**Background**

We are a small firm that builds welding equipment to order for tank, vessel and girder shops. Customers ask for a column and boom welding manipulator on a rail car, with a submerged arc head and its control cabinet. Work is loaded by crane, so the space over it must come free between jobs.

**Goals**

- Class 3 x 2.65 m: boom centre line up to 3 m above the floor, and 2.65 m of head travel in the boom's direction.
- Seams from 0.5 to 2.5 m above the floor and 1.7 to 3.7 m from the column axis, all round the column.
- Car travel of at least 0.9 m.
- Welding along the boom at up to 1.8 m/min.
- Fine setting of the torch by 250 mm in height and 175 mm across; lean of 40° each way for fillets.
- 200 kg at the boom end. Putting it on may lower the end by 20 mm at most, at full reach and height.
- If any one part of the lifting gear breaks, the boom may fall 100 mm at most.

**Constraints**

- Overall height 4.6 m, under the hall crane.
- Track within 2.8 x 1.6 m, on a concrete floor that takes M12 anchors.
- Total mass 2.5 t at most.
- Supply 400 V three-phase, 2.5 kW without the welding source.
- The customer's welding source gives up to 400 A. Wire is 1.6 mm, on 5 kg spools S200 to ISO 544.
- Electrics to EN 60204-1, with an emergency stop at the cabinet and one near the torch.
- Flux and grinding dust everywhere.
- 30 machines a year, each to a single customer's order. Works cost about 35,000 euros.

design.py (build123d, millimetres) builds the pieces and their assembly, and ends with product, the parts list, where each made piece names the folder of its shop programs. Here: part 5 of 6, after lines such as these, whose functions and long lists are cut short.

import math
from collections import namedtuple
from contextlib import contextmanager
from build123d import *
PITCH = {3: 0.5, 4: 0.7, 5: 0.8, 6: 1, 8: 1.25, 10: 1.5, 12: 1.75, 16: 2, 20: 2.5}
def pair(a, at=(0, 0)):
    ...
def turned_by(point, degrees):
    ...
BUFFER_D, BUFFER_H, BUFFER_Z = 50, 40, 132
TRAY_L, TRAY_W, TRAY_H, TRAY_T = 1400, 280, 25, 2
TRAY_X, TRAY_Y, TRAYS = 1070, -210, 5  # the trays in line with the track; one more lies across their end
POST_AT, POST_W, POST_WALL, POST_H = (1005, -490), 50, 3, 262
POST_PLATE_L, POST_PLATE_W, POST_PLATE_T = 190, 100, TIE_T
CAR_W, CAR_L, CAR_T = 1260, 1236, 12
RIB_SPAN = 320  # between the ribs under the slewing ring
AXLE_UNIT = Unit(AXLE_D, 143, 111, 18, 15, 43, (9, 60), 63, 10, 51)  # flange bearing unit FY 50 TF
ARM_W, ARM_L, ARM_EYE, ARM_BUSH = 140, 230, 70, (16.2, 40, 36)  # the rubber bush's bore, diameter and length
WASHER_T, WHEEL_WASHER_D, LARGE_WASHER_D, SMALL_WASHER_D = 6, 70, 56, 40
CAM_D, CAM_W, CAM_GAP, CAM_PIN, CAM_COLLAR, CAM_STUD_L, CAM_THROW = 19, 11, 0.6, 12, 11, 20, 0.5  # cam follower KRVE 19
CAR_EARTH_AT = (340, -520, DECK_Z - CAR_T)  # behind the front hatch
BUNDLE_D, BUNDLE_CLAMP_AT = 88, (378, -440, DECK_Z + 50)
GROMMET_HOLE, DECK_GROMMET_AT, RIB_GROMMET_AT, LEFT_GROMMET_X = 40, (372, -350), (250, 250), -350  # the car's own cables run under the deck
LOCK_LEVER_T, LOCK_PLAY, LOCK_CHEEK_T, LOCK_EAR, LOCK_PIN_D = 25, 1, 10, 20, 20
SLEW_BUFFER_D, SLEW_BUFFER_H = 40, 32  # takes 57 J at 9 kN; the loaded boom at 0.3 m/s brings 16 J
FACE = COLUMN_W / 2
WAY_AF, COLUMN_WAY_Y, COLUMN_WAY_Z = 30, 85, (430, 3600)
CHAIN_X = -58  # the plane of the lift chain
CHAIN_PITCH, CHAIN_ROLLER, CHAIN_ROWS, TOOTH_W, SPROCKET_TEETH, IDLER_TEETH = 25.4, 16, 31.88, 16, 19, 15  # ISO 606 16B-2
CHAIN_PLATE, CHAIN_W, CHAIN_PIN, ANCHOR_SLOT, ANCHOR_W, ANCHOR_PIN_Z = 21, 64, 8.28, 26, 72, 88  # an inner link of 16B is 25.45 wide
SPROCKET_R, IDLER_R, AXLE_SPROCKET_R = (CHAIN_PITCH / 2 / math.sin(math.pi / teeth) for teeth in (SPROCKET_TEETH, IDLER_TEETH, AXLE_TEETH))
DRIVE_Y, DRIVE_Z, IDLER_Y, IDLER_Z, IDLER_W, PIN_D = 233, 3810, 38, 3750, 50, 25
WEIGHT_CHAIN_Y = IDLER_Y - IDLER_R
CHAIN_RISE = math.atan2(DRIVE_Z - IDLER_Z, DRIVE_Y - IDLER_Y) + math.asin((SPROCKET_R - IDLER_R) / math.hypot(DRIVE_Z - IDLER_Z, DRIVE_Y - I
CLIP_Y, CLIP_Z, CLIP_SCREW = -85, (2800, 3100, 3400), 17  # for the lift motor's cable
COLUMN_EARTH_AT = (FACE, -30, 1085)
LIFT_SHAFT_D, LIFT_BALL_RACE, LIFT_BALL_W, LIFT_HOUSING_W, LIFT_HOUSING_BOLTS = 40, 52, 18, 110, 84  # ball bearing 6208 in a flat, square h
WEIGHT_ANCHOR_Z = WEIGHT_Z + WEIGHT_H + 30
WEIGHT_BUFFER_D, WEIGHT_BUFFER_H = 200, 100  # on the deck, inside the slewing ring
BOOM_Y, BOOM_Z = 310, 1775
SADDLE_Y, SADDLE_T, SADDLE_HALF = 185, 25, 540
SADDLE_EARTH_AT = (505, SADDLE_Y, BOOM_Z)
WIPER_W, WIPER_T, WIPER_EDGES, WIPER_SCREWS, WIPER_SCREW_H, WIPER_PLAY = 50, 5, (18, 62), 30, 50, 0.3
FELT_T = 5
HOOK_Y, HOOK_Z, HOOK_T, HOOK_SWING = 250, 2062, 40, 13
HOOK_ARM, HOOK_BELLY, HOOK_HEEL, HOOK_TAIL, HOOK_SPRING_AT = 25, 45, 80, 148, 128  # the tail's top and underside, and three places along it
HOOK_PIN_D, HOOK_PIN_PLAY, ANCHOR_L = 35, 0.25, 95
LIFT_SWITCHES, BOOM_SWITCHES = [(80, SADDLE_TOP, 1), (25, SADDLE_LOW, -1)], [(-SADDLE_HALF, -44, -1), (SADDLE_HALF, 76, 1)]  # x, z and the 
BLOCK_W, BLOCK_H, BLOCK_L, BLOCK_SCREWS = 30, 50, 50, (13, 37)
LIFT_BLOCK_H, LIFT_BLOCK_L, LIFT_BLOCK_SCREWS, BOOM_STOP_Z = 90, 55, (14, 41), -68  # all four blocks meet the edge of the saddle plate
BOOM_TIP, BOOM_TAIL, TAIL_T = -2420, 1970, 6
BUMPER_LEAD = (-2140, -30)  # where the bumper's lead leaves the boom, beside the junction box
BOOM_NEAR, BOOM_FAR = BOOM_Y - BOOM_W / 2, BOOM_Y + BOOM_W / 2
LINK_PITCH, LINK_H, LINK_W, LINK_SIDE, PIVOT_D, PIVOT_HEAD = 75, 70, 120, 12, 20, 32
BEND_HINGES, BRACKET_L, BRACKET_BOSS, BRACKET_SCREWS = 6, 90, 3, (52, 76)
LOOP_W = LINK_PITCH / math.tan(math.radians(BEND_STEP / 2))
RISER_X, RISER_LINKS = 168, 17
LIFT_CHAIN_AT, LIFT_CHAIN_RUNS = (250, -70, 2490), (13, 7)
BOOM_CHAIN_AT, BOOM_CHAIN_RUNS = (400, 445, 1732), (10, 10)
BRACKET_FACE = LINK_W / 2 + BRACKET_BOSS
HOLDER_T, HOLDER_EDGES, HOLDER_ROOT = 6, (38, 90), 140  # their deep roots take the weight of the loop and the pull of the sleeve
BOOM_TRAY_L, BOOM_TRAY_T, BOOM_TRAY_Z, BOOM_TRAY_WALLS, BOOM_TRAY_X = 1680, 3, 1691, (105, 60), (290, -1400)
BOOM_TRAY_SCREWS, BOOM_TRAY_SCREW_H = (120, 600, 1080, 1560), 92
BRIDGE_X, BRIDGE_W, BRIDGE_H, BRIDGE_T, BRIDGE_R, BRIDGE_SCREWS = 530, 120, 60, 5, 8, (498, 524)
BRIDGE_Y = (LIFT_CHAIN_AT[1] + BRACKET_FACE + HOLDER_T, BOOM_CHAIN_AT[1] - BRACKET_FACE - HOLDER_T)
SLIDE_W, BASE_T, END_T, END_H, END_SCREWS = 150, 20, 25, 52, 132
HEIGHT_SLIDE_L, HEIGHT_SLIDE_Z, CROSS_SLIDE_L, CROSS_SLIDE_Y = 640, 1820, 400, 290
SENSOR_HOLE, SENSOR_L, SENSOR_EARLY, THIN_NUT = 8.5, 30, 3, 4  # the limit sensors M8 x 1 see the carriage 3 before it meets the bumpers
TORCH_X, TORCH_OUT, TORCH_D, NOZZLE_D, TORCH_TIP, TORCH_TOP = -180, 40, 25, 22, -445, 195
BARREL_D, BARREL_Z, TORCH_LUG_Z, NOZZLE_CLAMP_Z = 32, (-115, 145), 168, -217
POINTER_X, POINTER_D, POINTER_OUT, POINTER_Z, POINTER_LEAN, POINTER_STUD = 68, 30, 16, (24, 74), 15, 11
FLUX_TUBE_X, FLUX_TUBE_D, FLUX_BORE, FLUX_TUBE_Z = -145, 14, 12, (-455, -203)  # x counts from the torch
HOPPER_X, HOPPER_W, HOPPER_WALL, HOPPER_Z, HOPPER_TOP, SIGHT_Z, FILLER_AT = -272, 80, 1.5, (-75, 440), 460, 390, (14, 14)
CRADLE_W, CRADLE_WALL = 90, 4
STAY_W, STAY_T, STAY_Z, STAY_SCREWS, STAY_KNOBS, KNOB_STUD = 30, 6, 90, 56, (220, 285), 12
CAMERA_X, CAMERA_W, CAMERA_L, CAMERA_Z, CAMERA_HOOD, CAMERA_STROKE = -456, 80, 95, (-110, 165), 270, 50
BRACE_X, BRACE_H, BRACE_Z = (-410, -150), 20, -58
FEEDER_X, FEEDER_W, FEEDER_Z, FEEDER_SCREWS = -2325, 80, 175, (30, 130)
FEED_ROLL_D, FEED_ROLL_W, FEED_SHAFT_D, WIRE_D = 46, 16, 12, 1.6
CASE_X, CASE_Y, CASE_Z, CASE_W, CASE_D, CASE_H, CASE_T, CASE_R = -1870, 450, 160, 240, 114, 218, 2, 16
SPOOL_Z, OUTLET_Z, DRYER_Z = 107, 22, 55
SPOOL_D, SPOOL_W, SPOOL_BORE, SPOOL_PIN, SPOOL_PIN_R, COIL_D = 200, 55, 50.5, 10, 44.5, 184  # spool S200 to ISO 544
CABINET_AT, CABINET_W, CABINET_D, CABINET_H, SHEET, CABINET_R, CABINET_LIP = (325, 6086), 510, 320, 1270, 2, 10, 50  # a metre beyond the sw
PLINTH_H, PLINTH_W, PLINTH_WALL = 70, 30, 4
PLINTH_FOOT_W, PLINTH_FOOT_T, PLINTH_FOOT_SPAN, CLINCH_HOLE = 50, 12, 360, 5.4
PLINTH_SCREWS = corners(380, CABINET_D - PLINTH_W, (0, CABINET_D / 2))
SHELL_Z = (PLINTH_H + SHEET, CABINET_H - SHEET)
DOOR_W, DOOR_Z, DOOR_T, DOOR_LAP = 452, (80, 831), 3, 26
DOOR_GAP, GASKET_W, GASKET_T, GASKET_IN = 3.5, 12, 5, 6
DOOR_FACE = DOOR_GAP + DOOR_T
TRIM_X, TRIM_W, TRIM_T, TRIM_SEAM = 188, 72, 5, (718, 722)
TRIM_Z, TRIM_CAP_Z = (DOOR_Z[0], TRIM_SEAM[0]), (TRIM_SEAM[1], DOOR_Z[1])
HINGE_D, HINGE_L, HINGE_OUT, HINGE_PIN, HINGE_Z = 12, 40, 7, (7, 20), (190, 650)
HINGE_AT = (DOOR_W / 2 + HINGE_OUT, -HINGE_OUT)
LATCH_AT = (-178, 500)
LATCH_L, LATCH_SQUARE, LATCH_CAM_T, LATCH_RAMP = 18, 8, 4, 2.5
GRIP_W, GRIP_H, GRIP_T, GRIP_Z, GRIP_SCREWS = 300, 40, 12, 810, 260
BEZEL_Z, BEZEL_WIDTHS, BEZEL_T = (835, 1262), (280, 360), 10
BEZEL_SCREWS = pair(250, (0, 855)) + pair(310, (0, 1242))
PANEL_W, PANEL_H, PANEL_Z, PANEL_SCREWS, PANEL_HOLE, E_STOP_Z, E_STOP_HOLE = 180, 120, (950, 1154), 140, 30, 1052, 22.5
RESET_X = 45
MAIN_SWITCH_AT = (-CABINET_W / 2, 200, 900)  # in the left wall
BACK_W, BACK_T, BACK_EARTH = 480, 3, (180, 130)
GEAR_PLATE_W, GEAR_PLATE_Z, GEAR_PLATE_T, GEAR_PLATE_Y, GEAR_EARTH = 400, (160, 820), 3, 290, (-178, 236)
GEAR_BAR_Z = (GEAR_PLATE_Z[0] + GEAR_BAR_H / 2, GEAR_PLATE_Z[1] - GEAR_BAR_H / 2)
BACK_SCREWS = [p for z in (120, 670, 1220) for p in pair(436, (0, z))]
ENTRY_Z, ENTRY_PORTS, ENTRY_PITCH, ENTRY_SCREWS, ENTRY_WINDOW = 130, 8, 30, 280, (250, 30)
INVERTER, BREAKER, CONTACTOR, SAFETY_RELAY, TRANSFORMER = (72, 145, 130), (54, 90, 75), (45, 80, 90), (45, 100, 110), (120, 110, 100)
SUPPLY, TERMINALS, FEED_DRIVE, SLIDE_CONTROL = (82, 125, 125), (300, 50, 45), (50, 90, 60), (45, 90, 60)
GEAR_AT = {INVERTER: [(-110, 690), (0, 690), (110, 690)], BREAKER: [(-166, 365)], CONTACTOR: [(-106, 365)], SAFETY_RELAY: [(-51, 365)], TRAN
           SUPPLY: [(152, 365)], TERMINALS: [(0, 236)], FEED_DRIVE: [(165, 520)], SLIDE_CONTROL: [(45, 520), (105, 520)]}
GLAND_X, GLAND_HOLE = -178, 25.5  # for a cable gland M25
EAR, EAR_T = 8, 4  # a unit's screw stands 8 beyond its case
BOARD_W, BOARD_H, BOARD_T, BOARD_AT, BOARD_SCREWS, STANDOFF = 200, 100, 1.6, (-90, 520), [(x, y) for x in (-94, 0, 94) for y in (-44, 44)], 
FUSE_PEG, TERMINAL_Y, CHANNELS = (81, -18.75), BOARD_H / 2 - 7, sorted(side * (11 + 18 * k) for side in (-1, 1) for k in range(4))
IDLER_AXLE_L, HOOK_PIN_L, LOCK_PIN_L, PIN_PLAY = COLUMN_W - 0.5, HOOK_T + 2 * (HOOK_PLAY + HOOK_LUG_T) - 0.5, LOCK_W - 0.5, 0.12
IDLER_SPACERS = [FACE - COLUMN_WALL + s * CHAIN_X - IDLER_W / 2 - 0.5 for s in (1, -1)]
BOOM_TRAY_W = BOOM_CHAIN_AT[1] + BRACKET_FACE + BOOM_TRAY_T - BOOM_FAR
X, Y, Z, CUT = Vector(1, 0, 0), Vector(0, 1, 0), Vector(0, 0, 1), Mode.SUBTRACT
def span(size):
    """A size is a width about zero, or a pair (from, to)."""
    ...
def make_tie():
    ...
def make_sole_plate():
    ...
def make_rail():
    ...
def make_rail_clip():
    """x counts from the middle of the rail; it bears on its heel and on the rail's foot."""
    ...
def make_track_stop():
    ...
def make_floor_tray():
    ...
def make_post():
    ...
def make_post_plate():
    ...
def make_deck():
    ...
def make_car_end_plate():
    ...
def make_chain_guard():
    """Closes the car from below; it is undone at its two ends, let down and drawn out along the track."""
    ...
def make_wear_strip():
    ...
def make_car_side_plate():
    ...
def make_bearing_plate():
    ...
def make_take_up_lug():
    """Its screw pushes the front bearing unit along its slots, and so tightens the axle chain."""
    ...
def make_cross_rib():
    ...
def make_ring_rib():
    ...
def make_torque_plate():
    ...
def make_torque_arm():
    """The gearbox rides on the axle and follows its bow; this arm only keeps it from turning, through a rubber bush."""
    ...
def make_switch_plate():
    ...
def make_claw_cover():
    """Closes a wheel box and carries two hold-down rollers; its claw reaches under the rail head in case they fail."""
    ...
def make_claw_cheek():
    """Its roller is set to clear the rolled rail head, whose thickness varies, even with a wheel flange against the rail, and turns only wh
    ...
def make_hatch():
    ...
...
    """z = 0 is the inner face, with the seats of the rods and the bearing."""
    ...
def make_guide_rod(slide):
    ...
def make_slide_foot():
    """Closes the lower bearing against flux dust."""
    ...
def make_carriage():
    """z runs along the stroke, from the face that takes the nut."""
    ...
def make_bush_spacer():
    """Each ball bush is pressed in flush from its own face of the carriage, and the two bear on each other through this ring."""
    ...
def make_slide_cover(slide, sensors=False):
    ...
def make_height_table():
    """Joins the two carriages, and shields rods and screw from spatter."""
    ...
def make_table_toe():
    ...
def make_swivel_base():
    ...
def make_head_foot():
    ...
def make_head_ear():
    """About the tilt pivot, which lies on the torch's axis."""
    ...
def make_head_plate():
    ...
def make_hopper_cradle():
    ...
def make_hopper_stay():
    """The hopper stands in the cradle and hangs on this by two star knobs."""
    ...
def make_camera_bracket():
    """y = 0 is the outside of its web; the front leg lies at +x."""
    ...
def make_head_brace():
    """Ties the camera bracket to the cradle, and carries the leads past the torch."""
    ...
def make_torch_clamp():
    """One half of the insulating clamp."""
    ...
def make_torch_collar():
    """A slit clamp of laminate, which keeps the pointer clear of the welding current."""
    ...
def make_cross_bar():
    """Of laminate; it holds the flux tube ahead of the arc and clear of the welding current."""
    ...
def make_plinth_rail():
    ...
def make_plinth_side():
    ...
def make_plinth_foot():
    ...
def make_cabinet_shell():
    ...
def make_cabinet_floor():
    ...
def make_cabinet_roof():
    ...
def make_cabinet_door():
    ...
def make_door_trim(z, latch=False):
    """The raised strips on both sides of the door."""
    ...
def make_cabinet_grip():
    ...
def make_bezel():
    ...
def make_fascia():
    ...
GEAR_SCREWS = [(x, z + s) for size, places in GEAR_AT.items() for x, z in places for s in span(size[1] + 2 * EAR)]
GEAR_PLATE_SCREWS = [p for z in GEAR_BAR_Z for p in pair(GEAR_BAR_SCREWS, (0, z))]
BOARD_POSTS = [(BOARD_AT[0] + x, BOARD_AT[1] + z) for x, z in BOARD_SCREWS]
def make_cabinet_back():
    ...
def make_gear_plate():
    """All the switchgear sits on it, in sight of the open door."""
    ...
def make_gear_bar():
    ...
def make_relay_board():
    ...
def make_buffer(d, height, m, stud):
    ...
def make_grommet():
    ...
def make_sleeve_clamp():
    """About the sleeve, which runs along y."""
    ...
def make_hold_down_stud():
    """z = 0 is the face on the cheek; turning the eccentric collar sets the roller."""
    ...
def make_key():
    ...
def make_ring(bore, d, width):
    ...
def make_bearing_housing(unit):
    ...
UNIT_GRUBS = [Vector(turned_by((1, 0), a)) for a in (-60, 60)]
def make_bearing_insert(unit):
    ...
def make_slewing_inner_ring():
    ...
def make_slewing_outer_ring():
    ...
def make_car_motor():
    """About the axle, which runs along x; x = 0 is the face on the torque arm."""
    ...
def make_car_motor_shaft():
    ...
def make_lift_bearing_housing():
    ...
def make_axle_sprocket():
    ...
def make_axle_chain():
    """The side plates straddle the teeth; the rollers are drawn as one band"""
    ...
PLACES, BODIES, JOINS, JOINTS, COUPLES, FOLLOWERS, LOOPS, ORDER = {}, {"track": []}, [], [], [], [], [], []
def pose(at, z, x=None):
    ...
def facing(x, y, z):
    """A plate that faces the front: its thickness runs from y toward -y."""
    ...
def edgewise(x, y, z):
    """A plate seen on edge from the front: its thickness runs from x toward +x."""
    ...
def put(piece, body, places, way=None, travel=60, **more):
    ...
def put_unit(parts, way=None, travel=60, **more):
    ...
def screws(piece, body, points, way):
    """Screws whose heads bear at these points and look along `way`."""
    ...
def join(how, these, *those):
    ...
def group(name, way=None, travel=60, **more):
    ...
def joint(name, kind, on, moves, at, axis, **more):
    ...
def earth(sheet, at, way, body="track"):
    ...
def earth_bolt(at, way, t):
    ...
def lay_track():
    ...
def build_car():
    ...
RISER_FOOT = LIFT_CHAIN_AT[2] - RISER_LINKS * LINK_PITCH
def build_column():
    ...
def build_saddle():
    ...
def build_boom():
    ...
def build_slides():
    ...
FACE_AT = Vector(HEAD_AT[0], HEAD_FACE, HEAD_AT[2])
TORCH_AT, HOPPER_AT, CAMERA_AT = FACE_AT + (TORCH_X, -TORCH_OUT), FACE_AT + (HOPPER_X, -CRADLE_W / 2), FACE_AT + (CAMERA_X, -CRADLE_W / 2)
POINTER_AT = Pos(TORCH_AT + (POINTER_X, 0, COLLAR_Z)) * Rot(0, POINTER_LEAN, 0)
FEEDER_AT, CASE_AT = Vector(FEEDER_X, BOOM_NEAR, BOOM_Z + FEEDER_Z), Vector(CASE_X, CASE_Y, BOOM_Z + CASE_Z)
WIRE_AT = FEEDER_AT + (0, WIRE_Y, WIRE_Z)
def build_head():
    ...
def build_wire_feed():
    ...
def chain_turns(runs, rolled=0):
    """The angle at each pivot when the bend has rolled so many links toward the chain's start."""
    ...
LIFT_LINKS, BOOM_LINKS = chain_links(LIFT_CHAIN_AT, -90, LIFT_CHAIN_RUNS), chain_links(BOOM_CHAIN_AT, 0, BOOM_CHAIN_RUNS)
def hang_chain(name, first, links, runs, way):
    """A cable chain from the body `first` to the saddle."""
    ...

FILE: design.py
def fit_cable_chains():
    put("Earth bolt", "column", pose(COLUMN_EARTH_AT, X), X, 20)
    put("Earth bolt", "saddle", pose(SADDLE_EARTH_AT, -Y), -Y, 20)
    with group("cable bridge", Z, 100):
        duct = put("Cable bridge", "saddle", facing(BRIDGE_X, BRIDGE_Y[1], BRIDGE_Z))
        join("weld", put("Bridge front plate", "saddle", facing(BRIDGE_X, BRIDGE_Y[0], BRIDGE_Z), -Y), duct)
        join("weld", put("Bridge rear plate", "saddle", facing(BRIDGE_X, BRIDGE_Y[1] + HOLDER_T, BRIDGE_Z), Y), duct)
    screws("Cap screw M8x20", "saddle", [(x, SADDLE_Y + SADDLE_T / 2, BRIDGE_Z + BRIDGE_T) for x in BRIDGE_SCREWS], Z)
    put_unit([(piece, "column", pose((RISER_X, *LIFT_CHAIN_AT[1:]), X, -Z)) for piece in ("Riser chain", "Riser pivots")], -Y)
    put("Cable clip", "column", [pose((FACE, CLIP_Y, z), X, -Z) for z in CLIP_Z], X)
    screws("Button screw M5x10", "column", [(FACE + 1.5, CLIP_Y + CLIP_SCREW, z) for z in CLIP_Z], X)
    hang_chain("lift chain link", "column", LIFT_LINKS, LIFT_CHAIN_RUNS, -Y)
    fixed = [(x, LIFT_CHAIN_AT[2] + s) for x in (RISER_X, LIFT_CHAIN_AT[0]) for s in BRACKET_SCREWS] + [(RISER_X, RISER_FOOT - s) for s in BRACKET_SCREWS]
    screws("Cap screw M6x20", "column", [(x, BRIDGE_Y[0], z) for x, z in fixed], Y)
    screws("Cap screw M6x20", "saddle", [(LIFT_CHAIN_END[0], BRIDGE_Y[0], LIFT_CHAIN_END[1] + s) for s in BRACKET_SCREWS], Y)
    put("Boom tray", "boom", [edgewise(x, BOOM_FAR + BOOM_TRAY_W / 2, BOOM_TRAY_Z) for x in BOOM_TRAY_X], Y)
    screws("Button screw M6x12", "boom", [(x + s, BOOM_FAR + BOOM_TRAY_T, BOOM_TRAY_Z + BOOM_TRAY_SCREW_H) for x in BOOM_TRAY_X for s in BOOM_TRAY_SCREWS], Y)
    hang_chain("boom chain link", "boom", BOOM_LINKS, BOOM_CHAIN_RUNS, Z)
    screws("Button screw M6x16", "boom", [(BOOM_CHAIN_AT[0] - s, BOOM_FAR + BOOM_TRAY_W, BOOM_CHAIN_AT[2]) for s in BRACKET_SCREWS], Y)
    screws("Cap screw M6x20", "saddle", [(BOOM_CHAIN_AT[0] - s, BRIDGE_Y[1], BOOM_CHAIN_AT[2] + LOOP_W) for s in BRACKET_SCREWS], -Y)


CROSS_TRAY_Y = TRAY_Y + TRAYS * (TRAY_L + 2) + TRAY_W / 2 + 6


def lay_cable_way():
    put("Floor tray", "track", [facing(TRAY_X, TRAY_Y + k * (TRAY_L + 2), 0) for k in range(1, TRAYS + 1)] + [edgewise(TRAY_X + TRAY_W / 2 - TRAY_L, CROSS_TRAY_Y, 0)], Z)
    with group("cable post", Z):
        post = put("Post", "track", Pos(*POST_AT, POST_PLATE_T))
        join("weld", put("Post plate", "track", Pos(*POST_AT, 0), -Z), post)
        join("weld", put("Post plate", "track", Pos(*POST_AT, POST_PLATE_T + POST_H), Z), post)


EARTH_STUDS = [(Vector(*CABINET_AT) + at, way) for at, way in (((-110, 130, SHELL_Z[0]), Z), ((BACK_EARTH[0], CABINET_D, BACK_EARTH[1]), -Y),
                                                               ((GEAR_EARTH[0], GEAR_PLATE_Y, GEAR_EARTH[1]), -Y), ((170, -DOOR_GAP, 300), Y))]  # body, back, gear plate and door
HINGES = [Vector(*CABINET_AT, z) + HINGE_AT for z in HINGE_Z]
DOOR_CORNER = Vector(CABINET_W / 2 - CABINET_R - SHEET, CABINET_R + SHEET) - HINGE_AT
DOOR_SWING = 180 + math.degrees(math.atan2(DOOR_CORNER.Y, DOOR_CORNER.X) - math.asin((CABINET_R + SHEET + DOOR_FACE + TRIM_T - HINGE_OUT) / DOOR_CORNER.length))  # until its trim meets the cabinet's corner

def hang_door():
    x0, front = CABINET_AT
    face = front - DOOR_FACE
    latch = Vector(x0 + LATCH_AT[0], face - TRIM_T, LATCH_AT[1])
    with group("door", path=[[0, 0, HINGE_PIN[1] + 2], [0, -60, 0]]):
        door = put("Cabinet door", "door", facing(x0, front - DOOR_GAP, 0))
        earth(door, *EARTH_STUDS[3], "door")
        join("weld", put("Hinge socket half", "door", [pose(at + Z * HINGE_L, Z, -X) for at in HINGES], X), door)
        join("glue", put("Door gasket", "door", pose((x0, front - DOOR_GAP, 0), Y, -X), Y), door)
        for piece, places in (("Latch trim", [-TRIM_X]), ("Door trim", [TRIM_X]), ("Door trim cap", span(2 * TRIM_X))):
            join("glue", put(piece, "door", [facing(x0 + x, face, 0) for x in places], -Y), door)
        put("Cabinet grip", "door", facing(x0, face, GRIP_Z), -Y)
        screws("Button screw M4x16", "door", [(x0 + x, face - GRIP_T, GRIP_Z) for x in span(GRIP_SCREWS)], -Y)
        put_unit([("Latch housing", "door", facing(*latch)), ("Latch handle", "door latch", facing(*latch))], -Y)
        put("Stop nut", "door", pose(latch + Y * (TRIM_T + DOOR_T), Y), Y)
    put("Latch cam", "door latch", facing(*latch), path=[[0, 30, 0], [80, 0, 0], [0, CABINET_D, 0]])
    screws("Bolt M6x12", "door latch", [latch + Y * (LATCH_L + LATCH_CAM_T)], Y)
    joint("door", "hinge", "track", "door", HINGES[0] + Z * HINGE_L, Z, range=(0, DOOR_SWING), after={"door latch": 90}, lifts_off=True)
    joint("door latch", "hinge", "door", "door latch", latch, -Y, range=(0, 90), holds_by=["Latch handle-1", "Latch housing-1"])


def build_cabinet():
    x0, front = CABINET_AT
    rear, plate = front + CABINET_D, front + GEAR_PLATE_Y

    def on(y, points):
        return [(x0 + x, y, z) for x, z in points]

    with group("cabinet", Z, 100):
        rails = put("Plinth rail", "track", [pose((x0, front + CABINET_D / 2 - s * (CABINET_D - PLINTH_W) / 2, PLINTH_H / 2), Z, X * s) for s in (1, -1)])
        for s in (-1, 1):
            join("weld", put("Plinth side", "track", pose((x0 + s * (CABINET_W - PLINTH_W) / 2, front + CABINET_D / 2, PLINTH_H / 2), Z, Y * s), X * s), rails)
        join("weld", put("Plinth foot", "track", [Pos(x0 + x, front + CABINET_D / 2, 0) for x in span(PLINTH_FOOT_SPAN)], -Z), rails)
        with group("cabinet body", Z):
            shell = put("Cabinet shell", "track", Pos(x0, front, 0))
            for y, way, points in ((front + SHEET, Y, BEZEL_SCREWS), (rear - SHEET, -Y, BACK_SCREWS)):
                join("press", put("Clinch nut", "track", [pose(p, way) for p in on(y, points)], path=[list(way * 20), [0, 0, CABINET_H]]), shell)
            join("weld", put("Hinge pin half", "track", [pose(at, Z, Y) for at in HINGES], -Y), shell)
            for z in GEAR_BAR_Z:
                join("weld", put("Gear bar", "track", facing(x0, plate, z), Z, CABINET_H), shell)
            with group("cabinet floor", -Z):
                earth(join("weld", put("Cabinet floor", "track", Pos(x0, front, PLINTH_H)), shell), *EARTH_STUDS[0])
            join("weld", put("Cabinet roof", "track", Pos(x0, front, SHELL_Z[1]), Z), shell)
        screws("Cap screw M4x8", "track", [(x0 + x, front + y, SHELL_Z[0]) for x, y in PLINTH_SCREWS], Z)
        put("Fascia", "track", facing(x0, front, 0), -Y)
        put("Operator panel", "track", [facing(x0, front - SHEET, z) for z in PANEL_Z], -Y)
        screws("Cap screw M4x10", "track", on(front + SHEET, [p for z in PANEL_Z for p in pair(PANEL_SCREWS, (0, z))]), Y)
        put("Emergency stop", "track", facing(x0, front - SHEET, E_STOP_Z), -Y)
        put("Reset button", "track", facing(x0 + RESET_X, front - SHEET, E_STOP_Z), -Y)
        put("Stop nut", "track", [pose((x0 + x, front + SHEET, E_STOP_Z), Y) for x in (0, RESET_X)], Y)
        wall = Vector(CABINET_AT) + MAIN_SWITCH_AT
        put("Main switch", "track", pose(wall + X * SHEET, -X, Y), X)
        put("Main switch handle", "track", pose(wall, -X, Y), -X)
        hang_door()
        put("Bezel", "track", facing(x0, front, 0), -Y)
        screws("Button screw M4x16", "track", on(front - BEZEL_T, BEZEL_SCREWS), -Y)
        with group("gear plate", Y, 200):
            put("Gear plate", "track", facing(x0, plate + GEAR_PLATE_T, 0))
            earth_bolt(*EARTH_STUDS[2], GEAR_PLATE_T)
            for piece, size in zip(("Inverter", "Breaker", "Contactor", "Safety relay", "Transformer", "Power supply", "Terminal strip", "Feed controller", "Slide controller"), GEAR_AT):
                put(piece, "track", [facing(*p) for p in on(plate, GEAR_AT[size])], -Y)
            screws("Cap screw M4x8", "track", on(plate - EAR_T, GEAR_SCREWS), -Y)
            put("Standoff", "track", [facing(*p) for p in on(plate, BOARD_POSTS)], -Y)
            put("Relay board", "track", facing(*on(plate - STANDOFF, [BOARD_AT])[0]), -Y)
            screws("Cap screw M3x6", "track", on(plate - STANDOFF - BOARD_T, BOARD_POSTS), -Y)
        screws("Bolt M6x12", "track", on(plate + GEAR_PLATE_T, GEAR_PLATE_SCREWS), Y)
        with group("back wall", Y):
            put("Cabinet back", "track", facing(x0, rear + BACK_T, 0))
            earth_bolt(*EARTH_STUDS[1], BACK_T)
            put("Mains gland", "track", pose((x0 + GLAND_X, rear + BACK_T, ENTRY_Z), Y), Y)
            put("Gland nut", "track", facing(x0 + GLAND_X, rear, ENTRY_Z), -Y)
            put("Cable entry", "track", pose((x0, rear + BACK_T, ENTRY_Z), Y, X), Y)
            screws("Button screw M4x16", "track", on(rear + BACK_T + 12, pair(ENTRY_SCREWS, (0, ENTRY_Z))), Y)
        screws("Button screw M4x10", "track", on(rear + BACK_T, BACK_SCREWS), Y)


def copies(piece, shape):
    return [place * shape for place in PLACES[piece]]


# Cable runs
def cable(d, finish, *stretches):
    """Each stretch is a body and the points that it carries; the cable heads from neighbour to neighbour."""
    points = [(body, Vector(p)) for body, *places in stretches for p in places]
    legs = [b - a for (_, a), (_, b) in zip(points, points[1:])]
    ways = [legs[0], *(a.normalized() * a.length ** 0.5 + b.normalized() * b.length ** 0.5 if max(a.length, b.length) < 500 else max(a, b, key=abs) for a, b in zip(legs, legs[1:])), legs[-1]]
    return {"d": d, "finish": finish, "through": [[body, list(p), list(way.normalized())] for (body, p), way in zip(points, ways)]}


def from_cabinet(lane, d):
    """From the terminal strip through its grommet to the edge of the tray."""
    x, strip, rear, z = CABINET_AT[0] - (lane - 2.5) * ENTRY_PITCH, CABINET_AT[1] + GEAR_PLATE_Y - TERMINALS[2], CABINET_AT[1] + CABINET_D, GEAR_AT[TERMINALS][0][1] - 5
    return [(x, strip, z), (x, strip - 50, z - 10), (x, strip - 75, 180), (x, strip - 50, 140), (x, rear - 50, ENTRY_Z), (x, rear, ENTRY_Z), (x, rear + 50, ENTRY_Z),
            (x, rear + 220, 80), (x, CROSS_TRAY_Y - TRAY_W / 2, TRAY_H + d / 2 + 8)]


TRAY_END = TRAY_X + TRAY_W / 2 - TRAY_L


def floor_run(lane, d):
    """Through both trays up to the post: seven lanes from the terminal strip, two from the welding power source at the tray's end."""
    s, z, start = lane - 3.5, TRAY_T + d / 2 + 1, from_cabinet(lane, d)
    x, y = TRAY_X + 29 * s, CROSS_TRAY_Y + 20 + 24 * s
    first = [*start, (start[-1][0] + 120, y, z + 3)] if lane < 6 else [(TRAY_END, y, z + 3)]
    return ("track", *first, (x - 120, y, z + 3), (x, *start[-1][1:]), (x, CROSS_TRAY_Y - 390, z), (x, -80, z), (x - 4 * s, -230, 60), (TRAY_X + 10 + 18 * s, -320, 220))


# The sleeve is held at the post, in the clamp on the deck and at the foot of the riser, and is free between them.
# It has slack for the whole travel, and for half a turn each way under the lowered saddle; it leaves the riser forward, clear of the hanging cable chain.
SLEEVE = [("track", (1060, -430, 318), (990, -520, 340), (925, -700, 318)), ("car", (790, -810, 318), (600, -790, 345), (440, -640, 350), (380, -480, 350), (378, -400, 350), (385, -130, 346), (385, 30, 352), (395, 85, 430)),
          ("column", (410, 35, 535), (470, -150, 670), (500, -335, 805), (425, -370, 930), (295, -285, 990), (192, -180, 1010), (170, -100, 1065))]


def in_sleeve(lane):
    shift = Vector(turned_by((18, 0), 135 * lane)) + Z * 5 * (lane - 3.5)
    return [(body, *[shift + p for p in points]) for body, *points in SLEEVE]


def to_car(lane, d, side):
    """In the sleeve as far as its clamp, then down through the deck."""
    post, (body, *points), _ = in_sleeve(lane)
    x, y = DECK_GROMMET_AT[0] + side, DECK_GROMMET_AT[1]
    return [floor_run(lane, d), post, (body, *points[:5], (x, y - 8, 325), (x, y, 294), (x, y + 2, 268))]


def through_rib(y, side):
    return [(RIB_GROMMET_AT[0] + side, y + s, RIB_GROMMET_AT[1]) for s in (-30, 30)]


def in_chain(name, links, y):
    return [(f"{name} {k + 1}", at + ahead * LINK_PITCH / 2 + Y * y) for k, (at, ahead) in enumerate(links[:-1])]


def in_riser(side):
    return [(RISER_X, LIFT_CHAIN_AT[1] + side, z) for z in (RISER_FOOT - 30, LIFT_CHAIN_AT[2] + 20)]


def to_saddle(lane, d, side):
    """From the cabinet through sleeve, riser and hanging loop to the top of the saddle's end bracket."""
    x, y, top = LIFT_CHAIN_AT[0], LIFT_CHAIN_AT[1] + side, LIFT_CHAIN_AT[2]
    return [floor_run(lane, d), *in_sleeve(lane), ("column", *in_riser(-side), ((RISER_X + x) / 2, LIFT_CHAIN_AT[1], top + 85 - side / 2), (x, y, top + 20)),
            *in_chain("lift chain link", LIFT_LINKS, side), ("saddle", *[(LIFT_CHAIN_END[0], y, LIFT_CHAIN_END[1] + s) for s in (30, 75)])]


def to_boom_tip(lane, d, side, way):
    """On over the bridge, through the boom's chain and trays, and in a loop under the boom."""
    x, y, low, high = BRIDGE_X + 22 * way, BOOM_CHAIN_AT[1] + 22 * way, BOOM_CHAIN_AT[2], BOOM_CHAIN_AT[2] + LOOP_W
    return [*to_saddle(lane, d, side),
            ("saddle", (x, -25, 2162), (x, 60, 2115), (x, 170, 2066), (x, 350, 2066), (x - 70, y, 2072), (330, y, 2110), (250, y, 2115), (200, y, 2065), (255, y, high), (360, y, high)),
            *in_chain("boom chain link", BOOM_LINKS, 22 * way)[::-1],
            ("boom", (330, y, low), (150, y, low - 26), (-1750, y, low - 26), (-1960, y - 10, 1670), (-2060 + 14 * way, 330, 1555 - 8 * way), (-2110 + 14 * way, 215, 1535 - 12 * way), (-2200 + 14 * way, 195, 1600 - 10 * way))]


def chain_runs(x):
    """The three free runs of one row of the lift chain: hook to sprocket, sprocket to idler, idler to counterweight. Each ends in the teeth; drawn as strands"""
    sprocket, idler, top = (DRIVE_Y, DRIVE_Z, SPROCKET_R), (IDLER_Y, IDLER_Z, IDLER_R), math.pi / 2 + CHAIN_RISE

    def on(body, wheel, angle, further=0):
        y, z, r = wheel
        a = angle + further / r
        return [body, [x, y + r * math.cos(a), z + r * math.sin(a)], [0, -math.sin(a), math.cos(a)]]

    seat = CHAIN_ROLLER / 2
    runs = [[["saddle", [x, BOOM_Y, HOOK_Z + HOOK_ARM + ANCHOR_PIN_Z], list(Z)], on("column", sprocket, 0), on("lift sprocket", sprocket, 0, seat)],
            [on("lift sprocket", sprocket, top, -seat), on("column", sprocket, top), on("column", idler, top), on("idler", idler, top, seat)],
            [on("idler", idler, math.pi, -seat), on("column", idler, math.pi), ["counterweight", [x, WEIGHT_CHAIN_Y, WEIGHT_ANCHOR_Z + ANCHOR_PIN_Z], list(-Z)]]]
    return [{"d": CHAIN_ROLLER, "finish": "blackened steel", "through": run} for run in runs]


def terminal(unit, x=0, z=0, copy=0):
    """On the front of a unit on the gear plate, from its middle."""
    at = GEAR_AT[unit][copy]
    return Vector(CABINET_AT) + (at[0] + x, GEAR_PLATE_Y - unit[2], at[1] + z)


def board_terminal(x, row):
    return Vector(CABINET_AT) + (BOARD_AT[0] + x, GEAR_PLATE_Y - 20, BOARD_AT[1] + row * TERMINAL_Y)


def cabinet_wire(d, a, b):
    """Between two terminals, in a bow in front of the switchgear."""
    front = CABINET_AT[1] + GEAR_PLATE_Y - INVERTER[2] - 25
    return cable(d, "dark blue plastic", ("track", a, (a.X, front, a.Z), ((a.X + b.X) / 2, front - 30, (a.Z + b.Z) / 2), (b.X, front, b.Z), b))


def cabinet_wiring():
    x0, front = CABINET_AT
    main = Vector(CABINET_AT) + MAIN_SWITCH_AT + X * 30
    breaker, strip = terminal(BREAKER, z=15), lambda x: terminal(TERMINALS, x, 6)
    return [
        cable(16, "black rubber", ("track", main + (0, 12, -35), (x0 - 226, front + 212, 760), (x0 - 226, front + 212, 230), (x0 - 205, front + 225, 155), (x0 + GLAND_X, front + 290, ENTRY_Z),
                                   (x0 + GLAND_X, front + 370, ENTRY_Z), (x0 - 200, front + 500, 40), (x0 - 300, front + 640, 9))),  # mains
        cable(8, "black rubber", ("track", main + (0, -14, -35), (x0 - 222, front + 170, 760), (x0 - 190, front + 150, 450), breaker - Y * 35, breaker)),
        cable(5, "#9ac020 plastic", ("track", main + (18, 0, -35), (x0 - 208, front + 190, 760), (x0 - 208, front + 190, 300), strip(-142) - Y * 40, strip(-142))),  # earth of the mains
        *[cable(5, "#9ac020 plastic", ("track", at + way * 4, at + way * 45, at + way * 110, strip(x) - Y * 40, strip(x))) for (at, way), x in zip(EARTH_STUDS, (-130, 142, -136))],
        cable(5, "#9ac020 plastic", ("door", *[EARTH_STUDS[3][0] + Y * s for s in (4, 35)]),
              ("track", (x0 + 165, front + 60, 215), (x0 + 160, front + 70, 130), (x0 + 152, front + 120, 95), (x0 + 144, front + 170, 130), (x0 + 138, front + 182, 210), strip(136) - Y * 35, strip(136))),  # earth of the door, with a loop for its swing
        cabinet_wire(8, terminal(BREAKER, z=-15), terminal(CONTACTOR, z=12)),
        cabinet_wire(5, terminal(BREAKER, 14, -15), terminal(TRANSFORMER, -20, 15)),
        cabinet_wire(5, terminal(CONTACTOR, 10, -12), terminal(SUPPLY, z=-20)),
        cabinet_wire(5, terminal(TRANSFORMER, 20, -15), strip(100)),  # 24 V AC to the panels
        cabinet_wire(4, terminal(TRANSFORMER, -20, -15), terminal(SAFETY_RELAY, 10, 15)),
        cabinet_wire(7, terminal(SAFETY_RELAY, z=-15), strip(-50)),  # stop buttons, reset, and the interlock of the welding source
        cabinet_wire(5, terminal(SAFETY_RELAY, -10, 15), terminal(CONTACTOR, -12, 0)),  # coil and mirror contact
        *[wire for n in range(3) for wire in (
            cabinet_wire(8, terminal(CONTACTOR, z=-12), terminal(INVERTER, -18, 25, n)),
            cabinet_wire(4, terminal(TRANSFORMER, 20, 15), terminal(INVERTER, 0, 25, n)),  # 230 V for brake or fan
            cabinet_wire(4, terminal(SAFETY_RELAY, z=15), terminal(INVERTER, 18, 25, n)),  # safe torque off
            cabinet_wire(8, terminal(INVERTER, 18, -25, n), strip(75 - 30 * n)),
            cabinet_wire(5, strip(-20 - 8 * n), terminal(INVERTER, 0, -25, n)))],  # run, direction and speed from the panel
        cabinet_wire(4, terminal(SUPPLY, -24, 20), board_terminal(FUSE_PEG[0], -1)),
        *[cabinet_wire(4, strip(x / 3 - 90), board_terminal(x, 1)) for x in CHANNELS],  # six limit switches and the keys for weld and wire
        *[cabinet_wire(4, board_terminal(x, -1), terminal(INVERTER, -20, -25 + 10 * (k % 2), k // 2)) for k, x in enumerate(CHANNELS[:6])],
        cabinet_wire(4, board_terminal(CHANNELS[6], -1), strip(-105)),  # starts the welding source
        cabinet_wire(4, board_terminal(CHANNELS[7], -1), terminal(FEED_DRIVE, -10, 0)),
        *[wire for k, (unit, n) in enumerate(((SLIDE_CONTROL, 0), (SLIDE_CONTROL, 1), (FEED_DRIVE, 0))) for wire in (
            cabinet_wire(5, terminal(SUPPLY, 12 * k, 20), terminal(unit, 0, -15, n)),
            cabinet_wire(7, terminal(unit, 0, 15, n), strip(10 * k - 10)))],  # motor, sensors and keys
        *[cable(7, "light grey plastic", ("track", (x0 + x, front + y, z), (x0 + x, front + y + 40, z), (x0 + lane + 50, front + 85, z - 120), (x0 + lane + 50, front + 85, 360), strip(lane) - Y * 60, strip(lane)))
          for x, y, z, lane in ((0, 14, PANEL_Z[0], 106), (0, 38, E_STOP_Z, 114), (RESET_X, 38, E_STOP_Z, 122), (0, 14, PANEL_Z[1], 130))],
        cable(8, "light grey plastic", ("track", *from_cabinet(6, 8), (x0 - 220, CROSS_TRAY_Y - 40, 10), (TRAY_END, CROSS_TRAY_Y - 30, 10))),  # to the remote socket of the welding source
    ]


def sensor_leads():
    """Behind and under the slides to the junction box."""
    ends = [(place * Pos(Z * SENSOR_L)).position for place in PLACES["Limit sensor"]]
    leads = [[("boom", end, end + Y * 25, (-2420, 430, end.Z), (-2385, 400, 1620 - 5 * k), (-2375, 260, 1615 - 5 * k), (-2335, 215, 1660), (-2330 + 6 * k, 215, 1700))] for k, end in enumerate(ends[:2])]
    for k, end in enumerate(ends[2:]):
        under = [(-2545, end.Y - 50, 1572), (-2535, 215, 1578)] if end.Y > BOOM_Y else []
        leads.append([("height table", end, end + (8, 0, -14), *under, (-2508, 180 - 8 * k, 1585), (-2508, 195 - 6 * k, 1740), (-2500, 190 - 6 * k, 1850)),
                      ("boom", (-2460, 195 - 6 * k, 1900), (-2410, 205 - 6 * k, 1850), (-2400, 212 - 6 * k, 1730), (-2350, 215 - 6 * k, 1715))])
    return [cable(3.5, "black rubber", *lead) for lead in leads]


def under_brace(drop):
    return [FACE_AT + (x, -CRADLE_W - STAY_T, BRACE_Z - BRACE_H / 2 - drop) for x in (BRACE_X[1], HOPPER_X - CRADLE_W / 2)]


CAMERA_SOCKET = CAMERA_AT + (CAMERA_L + 12, 0, CAMERA_Z[0] + 22)
LINER_IN = [CASE_AT + (-CASE_W / 2 - 20, 0, OUTLET_Z), (-2060, 446, 1962), WIRE_AT + X * 90, WIRE_AT + X * FEEDER_W / 2]
LINER_GUARD = [TORCH_AT + p for p in ((-70, 62, 440), (-22, 42, 350), (0, 8, 250), (0, 0, TORCH_TOP))]
LINER_OUT = [("boom", WIRE_AT - X * FEEDER_W / 2, WIRE_AT + (-70, 8, 0), WIRE_AT + (-170, 30, 0)), ("head", (-2700, 480, 2030), (-2870, 490, 2065), (-2965, 410, 2130), (-2930, 310, 2160), *LINER_GUARD)]


def all_cables():
    ribs = span(RIB_SPAN + CAR_T)
    return [
        *[run for x in span(CHAIN_ROWS) for run in chain_runs(CHAIN_X + x)],
        cable(BUNDLE_D, "black rubber", *SLEEVE),
        cable(12, "black rubber", *to_car(-0.1, 12, -8), ("car", (325, -295, 245), *[p for y in ribs for p in through_rib(y, -6)], (170, 400, 266), (125, 520, 268), (120, 565, 290), (120, 570, 313))),  # car motor
        cable(5, "#9ac020 plastic", *to_car(0.2, 14, 10), ("car", (378, -385, 245), (348, -490, 255), Vector(CAR_EARTH_AT) - Z * 4)),  # earth of the car
        cable(6, "#e0a020 plastic", *to_car(-1, 6, 3), ("car", (338, -295, 245), *through_rib(ribs[0], 7), (320, -95, 170), (365, -60, 120), (418, -10, 120), (424, 40, 120))),  # limit switches of the car
        cable(6, "#e0a020 plastic", ("car", (436, 40, 120), (428, -20, 118), (368, -72, 116), (315, -105, 165), (253, -136, 241), (253, -196, 241), (190, -245, 262), (-290, -245, 262),
                                     *[(LEFT_GROMMET_X, ribs[0] + s, RIB_GROMMET_AT[1]) for s in (-30, 30)], (-345, 30, 170), (-355, 110, 122), (-405, 115, 120), (-430, 85, 120), (-430, 60, 120))),
        cable(5, "#9ac020 plastic", floor_run(1.2, 14), *in_sleeve(1.25), ("column", Vector(COLUMN_EARTH_AT) + X * 30, Vector(COLUMN_EARTH_AT) + X * 2)),  # earth of the column
        cable(4, "#9ac020 plastic", *to_saddle(3.22, 14, 32.7), ("saddle", (548, -10, 2155), (580, 58, 2128), (617, 110, 2082), (607, 110, 1900), (525, 130, 1790), Vector(SADDLE_EARTH_AT) - Y * 2)),  # earth of the saddle
        cable(12, "#b8201c plastic", floor_run(0.9, 12), *in_sleeve(1), ("column", *in_riser(-41), (RISER_X - 8, -105, 2620), *[(FACE + 7.5, CLIP_Y, z) for z in (CLIP_Z[0] - 40, CLIP_Z[-1] + 30)],
                                                                    (134, -60, 3560), (134, 10, 3615), (136, 90, 3621), (126, 128, 3621), (85, 139, 3621), (-59, 140, 3621), (-109, 195, 3618), (-116, 450, 3592), (-129, 500, 3586), (-163, 512, 3585))),  # lift motor
        cable(6, "black rubber", ("column", (-208, 508, 3630), (-208, 505, 3800), (-180, 350, 3990), (-100, 150, 4012), (-20, -20, 4012), (17, -64, 4020))),  # beacon
        cable(12, "light grey plastic", *to_saddle(2, 12, 16), ("saddle", (505, -25, 2165), (484, 60, 2140), (482, 130, 2130), (462, 160, 2100), (449, 148, 2040), (447, 126, 1995), (447, 122, 1965))),  # boom motor
        cable(8, "#e0a020 plastic", *to_saddle(3, 8, 26.5), ("saddle", (540, -10, 2150), (572, 60, 2125), (610, 110, 2080), (600, 110, 1940), (520, 100, 1875), (500, 147, 1851))),  # limit switches
        cable(6, "black rubber", ("saddle", (500, 170, 1871), (520, 175, 1910), (520, 178, 2000), (440, 178, 2015), (370, 178, 2120), (300, 200, 2190), (160, 222, 2160), (125, 225, 2080), (90, 225, 2060), (80, 225, 2095))),
        cable(6, "black rubber", ("saddle", (-460, 170, 1724), (-420, 178, 1680), (-414, 178, 1450), (-412, 180, 1398), (-405, 205, 1382), (-365, 218, 1400), (-270, 216, 1460), (-30, 220, 1465), *[(LIFT_SWITCHES[1][0], 225, z) for z in (1445, 1410)])),
        cable(6, "black rubber", ("saddle", (60, 220, 2150), (-130, 216, 2160), (-340, 216, 2170), (-405, 205, 2162), (-416, 178, 2152), (-420, 174, 2080), (-420, 176, 1790), (-460, 170, 1738))),
        cable(15, "#1c4fa0 plastic", *to_boom_tip(4, 15, -6.5, -1.2), ("boom", (-2250, 205, 1665), (-2255, 210, 1700))),  # slides, sensors, feeder, camera, pointer and stop button
        *[cable(15, "black rubber", *to_boom_tip(lane, 15, side, way), ("boom", (-2195, 140 + y, 1700), (-2205, 128 + y, 1815), (-2290, 125 + y, 1850), (-2420, 128 + y, 1878)),
                ("height table", (-2560, 135 + y, 1872)), ("head", (-2660, 170 + y, 1842), TORCH_AT + (50, y / 2, TORCH_LUG_Z))) for lane, side, way, y in ((6, -22, -0.3, 8), (7, -38, 0.6, -8))],  # welding current
        cable(56, "#232a3c plastic", ("boom", (-1975, 420, 1650), (-2060, 330, 1557), (-2110, 215, 1538), (-2195, 192, 1600), (-2205, 165, 1660))),  # sleeve of the loop
        cable(48, "#4a546c plastic", ("boom", (-2300, 122, 1850), (-2425, 122, 1875)), ("height table", (-2560, 132, 1870)), ("head", (-2680, 178, 1840))),  # sleeve to the head
        cable(7, "#f0b020 plastic", *to_boom_tip(5, 7, 5, 1.7), ("boom", (-2150, 180, 1720), (-2170, 195, 1815), (-2185, 236, 1835))),  # earth of the boom
        cable(4.5, "black rubber", ("boom", (BOOM_TAIL + TAIL_T, BOOM_Y, BOOM_Z), (1940, BOOM_Y, BOOM_Z), (1800, BOOM_Y, 1690), (-1900, BOOM_Y, 1690), (-2060, BOOM_Y, 1745), (-2105, BOOM_Y, 1745), (-2130, 300, 1745),
                                    *[(BUMPER_LEAD[0], y, 1745) for y in (276, 268, 228, 222)], (-2146, 207, 1745), (-2162, 200, 1745), (-2210, 200, 1745))),  # tail bumper, inside the boom
        cable(12, SLATE_LEAD, ("boom", (-2330, 215, 1850), (-2362, 222, 1930), (-2385, 245, 2140), (-2392, 285, 2235), (-2405, 308, 2259), (-2430, 310, 2260))),  # height slide
        cable(8, "black rubber", ("boom", (-2312, 171, 1810), (-2330, 150, 1790), (-2375, 160, 1700), (-2430, 160, 1700)), ("height table", (-2480, 160, 1780), (-2521, 160, 1790))),  # cross slide
        cable(12, SLATE_LEAD, ("boom", (-2248, 171, 1810), (-2255, 155, 1850), (-2335, 200, 1940), (-2360, 225, 2120), (-2364, 250, 2185), (-2345, 270, 2205))),  # wire feeder
        cable(10, "black rubber", ("boom", (-2312, 171, 1740), (-2335, 125, 1730), (-2385, 112, 1760), (-2440, 112, 1835)), ("height table", (-2560, 118, 1838)),
              ("head", (-2650, 125, 1810), (-2690, 128, 1690), (-2705, 134, 1610), *under_brace(6)), ("camera", CAMERA_SOCKET + (22, -22, 0), CAMERA_SOCKET)),  # camera
        cable(4, "light grey plastic", ("camera", CAMERA_SOCKET - Z * 6, CAMERA_SOCKET + (22, -22, -8)), ("head", *under_brace(14)[::-1], (-2700, 180, 1575), (-2668, 196, 1520)),
              ("pointer", *[(POINTER_AT * Pos(POINTER_OUT, 0, POINTER_Z[1] + z)).position for z in (20, 0)])),  # pointer
        cable(WIRE_D, "copper", ("boom", CASE_AT + Z * (SPOOL_Z - (COIL_D + WIRE_D) / 2), CASE_AT + (16 - CASE_W / 2, 0, OUTLET_Z), *LINER_IN), *LINER_OUT, ("head", TORCH_AT + Z * (TORCH_TIP - 12))),  # welding wire
        cable(8, "light grey plastic", ("boom", *LINER_IN)),  # wire liner to the feeder
        cable(8, "light grey plastic", *LINER_OUT),  # wire liner to the torch, with slack for the slides and swivels
        cable(26, SLATE_LEAD, ("head", *LINER_GUARD)),  # keeps the liner from kinking over the torch
        *sensor_leads(),
        *cabinet_wiring(),
    ]


def roll(start, end, others):
    """Lift and boom from one place to another, counted in double links; both cable chains roll with them."""
    count, moves = max(abs(b - a) for a, b in zip(start, end)), []
    for n in range(1, count + 1):
        move = {name: a + (b - a) * n / count for name, (a, b) in others.items()}
        for axis, runs, a, b in zip(("lift", "boom"), (LIFT_CHAIN_RUNS, BOOM_CHAIN_RUNS), start, end):
            rolled = a + max(-n, min(n, b - a))
            move[axis] = 2 * LINK_PITCH * rolled
            angles = [now - drawn for now, drawn in zip(chain_turns(runs, rolled), chain_turns(runs))][:-1]
            move.update({f"{axis} chain link {k + 1}": angle for k, angle in enumerate(angles) if k not in (0, len(angles) - 2)})
        moves.append({"move": move, "seconds": 0.2, "steady": True})
    return moves


# Materials, finishes and the units that come in two parts
MILD, S355, C45, ALLOY, SHEET_STEEL = "mild steel S235", "structural steel S355", "steel C45", "alloy steel 42CrMo4", "steel DC01"
GALVANISED, ALUMINIUM, ACETAL = "galvanised steel DX51D", "aluminium 6061-T6", "acetal (POM)"
RED, PALE_RED, BLACK, SLATE, PEBBLE, TRACK_GREY = "#d40a10 paint", "#d88484 paint", "#15161e paint", "#303a4e paint", "#cbc8bc paint", "#4a546c paint"
CHAIN_GREY, YELLOW, TRIM, RED_PLASTIC, STEEL, ZINC = "#3c4258 plastic", "#ffc400 plastic", "#cbc8bc plastic", "#c8101a plastic", "steel", "zinc steel"
SLATE_LEAD = "#39425a plastic"
CAR_DRIVE = "brake motor 400 V 0.75 kW with worm and parallel-shaft gearbox 200:1, hollow shaft 50"
LIFT_DRIVE = "brake motor 400 V 0.75 kW with double worm gearbox 900:1, shaft 40"
BOOM_DRIVE = "force-cooled motor 400 V 0.55 kW with helical worm gearbox 130:1, shaft 25"
SLIDE_DRIVE = "DC motor 24 V 60 W with planetary gearbox 20:1, hollow shaft 12"
CROSS_DRIVE = "DC motor 24 V 60 W with parallel-shaft gearbox 20:1, hollow shaft 12"
WIRE_DRIVE = "wire feed unit: DC motor 24 V 90 W with worm gearbox 55:1 and two insulated rolls"
SLEWING_RING, AXLE_BEARING, LIFT_BEARING = "four-point slewing ring bearing 504 x 296 x 60, sealed", "flange bearing unit FY 50 TF", "square flanged bearing unit with ball bearing 6208-2RS"
TAPER_BEARING, IDLER = "taper roller bearing 32006 with sealing ring", "idler sprocket 16B-2, 15 teeth, with ball bearing"
LONG_SCREW, SHORT_SCREW = (f"lead screw Tr16 x 4 x {length - 2 * END_T} with flanged nut" for length in (HEIGHT_SLIDE_L, CROSS_SLIDE_L))
SWITCH = "limit switch EN 50041 with sprung roller lever, 24 V 3 A"
SCREW_BEARING, HOLD_DOWN = "angular contact ball bearing 7201 B, sealed", "cam follower KRVE 19 with eccentric collar, sealed needle bearing"
LATCH = "quarter-turn latch M22 with lockable handle and detents"
CAMERA, RISER = "seam camera with lamp, 24 V 6 W", "cable chain 96 x 56, 17 links with end brackets"
TORCH, POINTER = "submerged arc torch 600 A with insulated barrel and clamped nozzle extension", "laser pointer 24 V 1 W in a friction swivel clamp with arm M6"
HOPPER, FLUX_VALVE, SPOOL_HUB = "flux hopper 3 l with sight glass and filler cap", "flux slide valve M24 x 1.5, bore 12, with friction gate", "insulating spool hub 50 with spindle and drag brake"


def threads(male, m, points, way, length, pitch=None):
    return [{"male": male, "d": m, "pitch": pitch or PITCH[m], "from": list(Vector(p)), "to": list(Vector(p) + way * length)} for p in points]


def grub_threads(unit):
    return [t for out in UNIT_GRUBS for t in threads(False, unit.grub, [out * unit.bore / 2 + Z * unit.grub_z], out, (unit.race - unit.bore) / 2)]


def bracket_threads(x, way):
    return [t for side in (-1, 1) for t in threads(False, 6, [(x + way * s, side * BRACKET_FACE, 0) for s in BRACKET_SCREWS], Y * -side, LINK_SIDE + BRACKET_BOSS)]


if __name__ == "__main__":
    lay_track()
    build_car()
    build_column()
    build_saddle()
    build_boom()
    build_slides()
    build_head()
    build_wire_feed()
    fit_cable_chains()
    lay_cable_way()
    build_cabinet()
    assembly = Compound(children=[
        *copies("Tie", make_tie()),  # Tie
        *copies("Sole plate", make_sole_plate()),  # Sole plate
        *copies("Track stop", make_track_stop()),  # Track stop
        *copies("Floor tray", make_floor_tray()),  # Floor tray
        *copies("Post", make_post()),  # Post
        *copies("Post plate", make_post_plate()),  # Post plate
        *copies("Deck", make_deck()),  # Deck
        *copies("Car end plate", make_car_end_plate()),  # Car end plate
        *copies("Chain guard", make_chain_guard()),  # Chain guard
        *copies("Wear strip", make_wear_strip()),  # Wear strip
        *copies("Car side plate", make_car_side_plate()),  # Car side plate
        *copies("Bearing plate", make_bearing_plate()),  # Bearing plate
        *copies("Take-up lug", make_take_up_lug()),  # Take-up lug
        *copies("Cross rib", make_cross_rib()),  # Cross rib
        *copies("Ring rib", make_ring_rib()),  # Ring rib
        *copies("Torque plate", make_torque_plate()),  # Torque plate
        *copies("Torque arm", make_torque_arm()),  # Torque arm
        *copies("Switch plate", make_switch_plate()),  # Switch plate
        *copies("Claw cover", make_claw_cover()),  # Claw cover
        *copies("Claw cheek", make_claw_cheek()),  # Claw cheek

        *copies("Hatch", make_hatch()),  # Hatch
        *copies("Wheel", make_wheel()),  # Wheel
        *copies("Axle", make_axle()),  # Axle
        *copies("Wheel spacer", make_wheel_spacer()),  # Wheel spacer
        *copies("Wheel washer", make_end_washer(WHEEL_WASHER_D)),  # Wheel washer
        *copies("Large washer", make_end_washer(LARGE_WASHER_D)),  # Large washer
        *copies("Small washer", make_end_washer(SMALL_WASHER_D)),  # Small washer
        *copies("Ring seat", make_ring_seat()),  # Ring seat
        *copies("Lock foot", make_lock_foot()),  # Lock foot
        *copies("Lock cheek", make_lock_cheek()),  # Lock cheek
        *copies("Lock lever", make_lock_lever()),  # Lock lever
        *copies("Lock pin", make_pin(LOCK_PIN_D - HOOK_PIN_PLAY, LOCK_PIN_L, 8)),  # Lock pin
        *copies("Slew dog", make_slew_dog()),  # Slew dog
        *copies("Column flange", make_column_flange()),  # Column flange
        *copies("Column tube", make_column_tube()),  # Column tube
        *copies("Column cap", make_column_cap()),  # Column cap
        *copies("Gusset", make_gusset()),  # Gusset
        *copies("Lifting lug", make_lifting_lug()),  # Lifting lug
        *copies("Column way", make_way(COLUMN_WAY_Z[1] - COLUMN_WAY_Z[0])),  # Column way
        *copies("Catch ladder", make_catch_ladder()),  # Catch ladder
        *copies("Drive cheek", make_drive_cheek()),  # Drive cheek
        *copies("Sprocket guard", make_sprocket_guard()),  # Sprocket guard
        *copies("Idler axle", make_pin(PIN_D - PIN_PLAY, IDLER_AXLE_L)),  # Idler axle
        *copies("Short idler spacer", make_idler_spacer(IDLER_SPACERS[0])),  # Short idler spacer
        *copies("Long idler spacer", make_idler_spacer(IDLER_SPACERS[1])),  # Long idler spacer
        *copies("Weight slab", make_weight_slab()),  # Weight slab
        *copies("Weight yoke", make_weight_yoke()),  # Weight yoke
        *copies("Weight guide", make_weight_guide()),  # Weight guide
        *copies("Upper chain holder", make_upper_chain_holder()),  # Upper chain holder
        *copies("Lower chain holder", make_lower_chain_holder()),  # Lower chain holder
        *copies("Saddle plate", make_saddle_plate()),  # Saddle plate
        *copies("Roller guard", make_roller_guard()),  # Roller guard
        *copies("Wiper", make_wiper(WIPER_T, WIPER_PLAY)),  # Wiper
        *copies("Oil felt", make_wiper(FELT_T, 0)),  # Oil felt
        *copies("Guide roller", make_guide_roller()),  # Guide roller
        *copies("Roller stud", make_roller_stud()),  # Roller stud
        *copies("Eccentric bush", make_eccentric_bush()),  # Eccentric bush
        *copies("Cone spacer", make_cone_spacer()),  # Cone spacer
        *copies("Safety hook", make_safety_hook()),  # Safety hook
        *copies("Hook pin", make_pin(HOOK_PIN_D - HOOK_PIN_PLAY, HOOK_PIN_L)),  # Hook pin
        *copies("Hook lug", make_hook_lug()),  # Hook lug
        *copies("Hook stop", make_hook_stop()),  # Hook stop
        *copies("Hook anvil", make_hook_anvil()),  # Hook anvil
        *copies("Crush ring", make_crush_ring()),  # Crush ring
        *copies("Hook spring", make_hook_spring()),  # Hook spring
        *copies("Pinion", make_pinion()),  # Pinion
        *copies("Drive cover", make_drive_cover()),  # Drive cover
        *copies("Drive cover roof", make_drive_cover_roof()),  # Drive cover roof
        *copies("Cover post", make_cover_post()),  # Cover post
        *copies("Boom stop", make_stop_block(BLOCK_L, BLOCK_H, BLOCK_SCREWS, 8)),  # Boom stop
        *copies("Lift stop", make_stop_block(LIFT_BLOCK_L, LIFT_BLOCK_H, LIFT_BLOCK_SCREWS, 10)),  # Lift stop
        *copies("Striker", make_striker()),  # Striker
        *copies("Cable bridge", make_cable_bridge()),  # Cable bridge
        *copies("Bridge front plate", make_bridge_front_plate()),  # Bridge front plate
        *copies("Bridge rear plate", make_bridge_rear_plate()),  # Bridge rear plate
        *copies("Boom tube", make_boom_tube()),  # Boom tube
        *copies("Boom way", make_way(BOOM_TAIL - BOOM_TIP)),  # Boom way
        *copies("Boom tip plate", make_boom_tip_plate()),  # Boom tip plate
        *copies("Boom tail plate", make_boom_tail_plate()),  # Boom tail plate
        *copies("Rack", make_rack()),  # Rack
        *copies("Boom tray", make_boom_tray()),  # Boom tray
        *copies("Feeder plate", make_feeder_plate()),  # Feeder plate
        *copies("Case shelf", make_case_shelf()),  # Case shelf
        *copies("Case hood", make_case_hood()),  # Case hood
        *copies("Case side", make_case_side()),  # Case side
        *copies("Case handle", make_case_handle()),  # Case handle
        *copies("Height slide base", make_height_slide_base()),  # Height slide base
        *copies("Cross slide base", make_cross_slide_base()),  # Cross slide base
        *copies("Slide end", make_slide_end()),  # Slide end
        *copies("Slide foot", make_slide_foot()),  # Slide foot
        *copies("Height slide rod", make_guide_rod(HEIGHT_SLIDE_L)),  # Height slide rod
        *copies("Cross slide rod", make_guide_rod(CROSS_SLIDE_L)),  # Cross slide rod
        *copies("Carriage", make_carriage()),  # Carriage
        *copies("Bush spacer", make_bush_spacer()),  # Bush spacer
        *copies("Height slide cover", make_slide_cover(HEIGHT_SLIDE_L)),  # Height slide cover
        *copies("Cross slide cover", make_slide_cover(CROSS_SLIDE_L)),  # Cross slide cover
        *copies("Height sensor cover", make_slide_cover(HEIGHT_SLIDE_L, sensors=True)),  # Height sensor cover
        *copies("Cross sensor cover", make_slide_cover(CROSS_SLIDE_L, sensors=True)),  # Cross sensor cover
        *copies("Height table", make_height_table()),  # Height table
        *copies("Table toe", make_table_toe()),  # Table toe
        *copies("Swivel base", make_swivel_base()),  # Swivel base
        *copies("Head foot", make_head_foot()),  # Head foot
        *copies("Head ear", make_head_ear()),  # Head ear
        *copies("Head plate", make_head_plate()),  # Head plate
        *copies("Hopper cradle", make_hopper_cradle()),  # Hopper cradle
        *copies("Hopper stay", make_hopper_stay()),  # Hopper stay
        *copies("Camera bracket", make_camera_bracket()),  # Camera bracket
        *copies("Head brace", make_head_brace()),  # Head brace
        *copies("Torch clamp", make_torch_clamp()),  # Torch clamp
        *copies("Torch collar", make_torch_collar()),  # Torch collar
        *copies("Cross bar", make_cross_bar()),  # Cross bar
        *copies("Flux tube", make_ring(FLUX_BORE, FLUX_TUBE_D, FLUX_TUBE_Z[1] - FLUX_TUBE_Z[0])),  # Flux tube
        *copies("Plinth rail", make_plinth_rail()),  # Plinth rail
        *copies("Plinth side", make_plinth_side()),  # Plinth side
        *copies("Plinth foot", make_plinth_foot()),  # Plinth foot
        *copies("Cabinet shell", make_cabinet_shell()),  # Cabinet shell
        *copies("Cabinet floor", make_cabinet_floor()),  # Cabinet floor
        *copies("Cabinet roof", make_cabinet_roof()),  # Cabinet roof
        *copies("Cabinet door", make_cabinet_door()),  # Cabinet door
        *copies("Door trim", make_door_trim(TRIM_Z)),  # Door trim
        *copies("Latch trim", make_door_trim(TRIM_Z, latch=True)),  # Latch trim
        *copies("Door trim cap", make_door_trim(TRIM_CAP_Z)),  # Door trim cap
        *copies("Cabinet grip", make_cabinet_grip()),  # Cabinet grip
        *copies("Bezel", make_bezel()),  # Bezel
        *copies("Fascia", make_fascia()),  # Fascia
        *copies("Cabinet back", make_cabinet_back()),  # Cabinet back
        *copies("Gear plate", make_gear_plate()),  # Gear plate
        *copies("Gear bar", make_gear_bar()),  # Gear bar
        *copies("Relay board", make_relay_board()),  # Relay board
        *copies("Rail", make_rail()),  # Rail
        *copies("Rail clip", make_rail_clip()),  # Rail clip
        *copies("Buffer", make_buffer(BUFFER_D, BUFFER_H, 10, 18)),  # Buffer
        *copies("Slew buffer", make_buffer(SLEW_BUFFER_D, SLEW_BUFFER_H, 8, 13)),  # Slew buffer
        *copies("Lock pad", make_lock_pad()),  # Lock pad
        *copies("Tommy screw", make_tommy_screw()),  # Tommy screw
        *copies("Weight buffer", make_buffer(WEIGHT_BUFFER_D, WEIGHT_BUFFER_H, 12, 35)),  # Weight buffer
        *copies("Tail bumper", make_tail_bumper()),  # Tail bumper
        *copies("Torque bush", make_ring(*ARM_BUSH)),  # Torque bush
        *copies("Hold-down stud", make_hold_down_stud()),  # Hold-down stud
        *copies("Hold-down roller", make_ring(CAM_PIN + 0.1, CAM_D, CAM_W)),  # Hold-down roller
        *copies("Grommet", make_grommet()),  # Grommet
        *copies("Sleeve clamp", make_sleeve_clamp()),  # Sleeve clamp
        *copies("Key", make_key()),  # Key
        *copies("Axle bearing housing", make_bearing_housing(AXLE_UNIT)),  # Axle bearing housing
        *copies("Axle bearing insert", make_bearing_insert(AXLE_UNIT)),  # Axle bearing insert
        *copies("Lift bearing housing", make_lift_bearing_housing()),  # Lift bearing housing
        *copies("Lift bearing insert", make_ring(LIFT_SHAFT_D, LIFT_BALL_RACE, LIFT_BALL_W)),  # Lift bearing insert
        *copies("Axle sprocket", make_axle_sprocket()),  # Axle sprocket
        *copies("Axle chain", make_axle_chain()),  # Axle chain
        *copies("Car motor", make_car_motor()),  # Car motor
        *copies("Car motor shaft", make_car_motor_shaft()),  # Car motor shaft
        *copies("Slewing inner ring", make_slewing_inner_ring()),  # Slewing inner ring
        *copies("Slewing outer ring", make_slewing_outer_ring()),  # Slewing outer ring
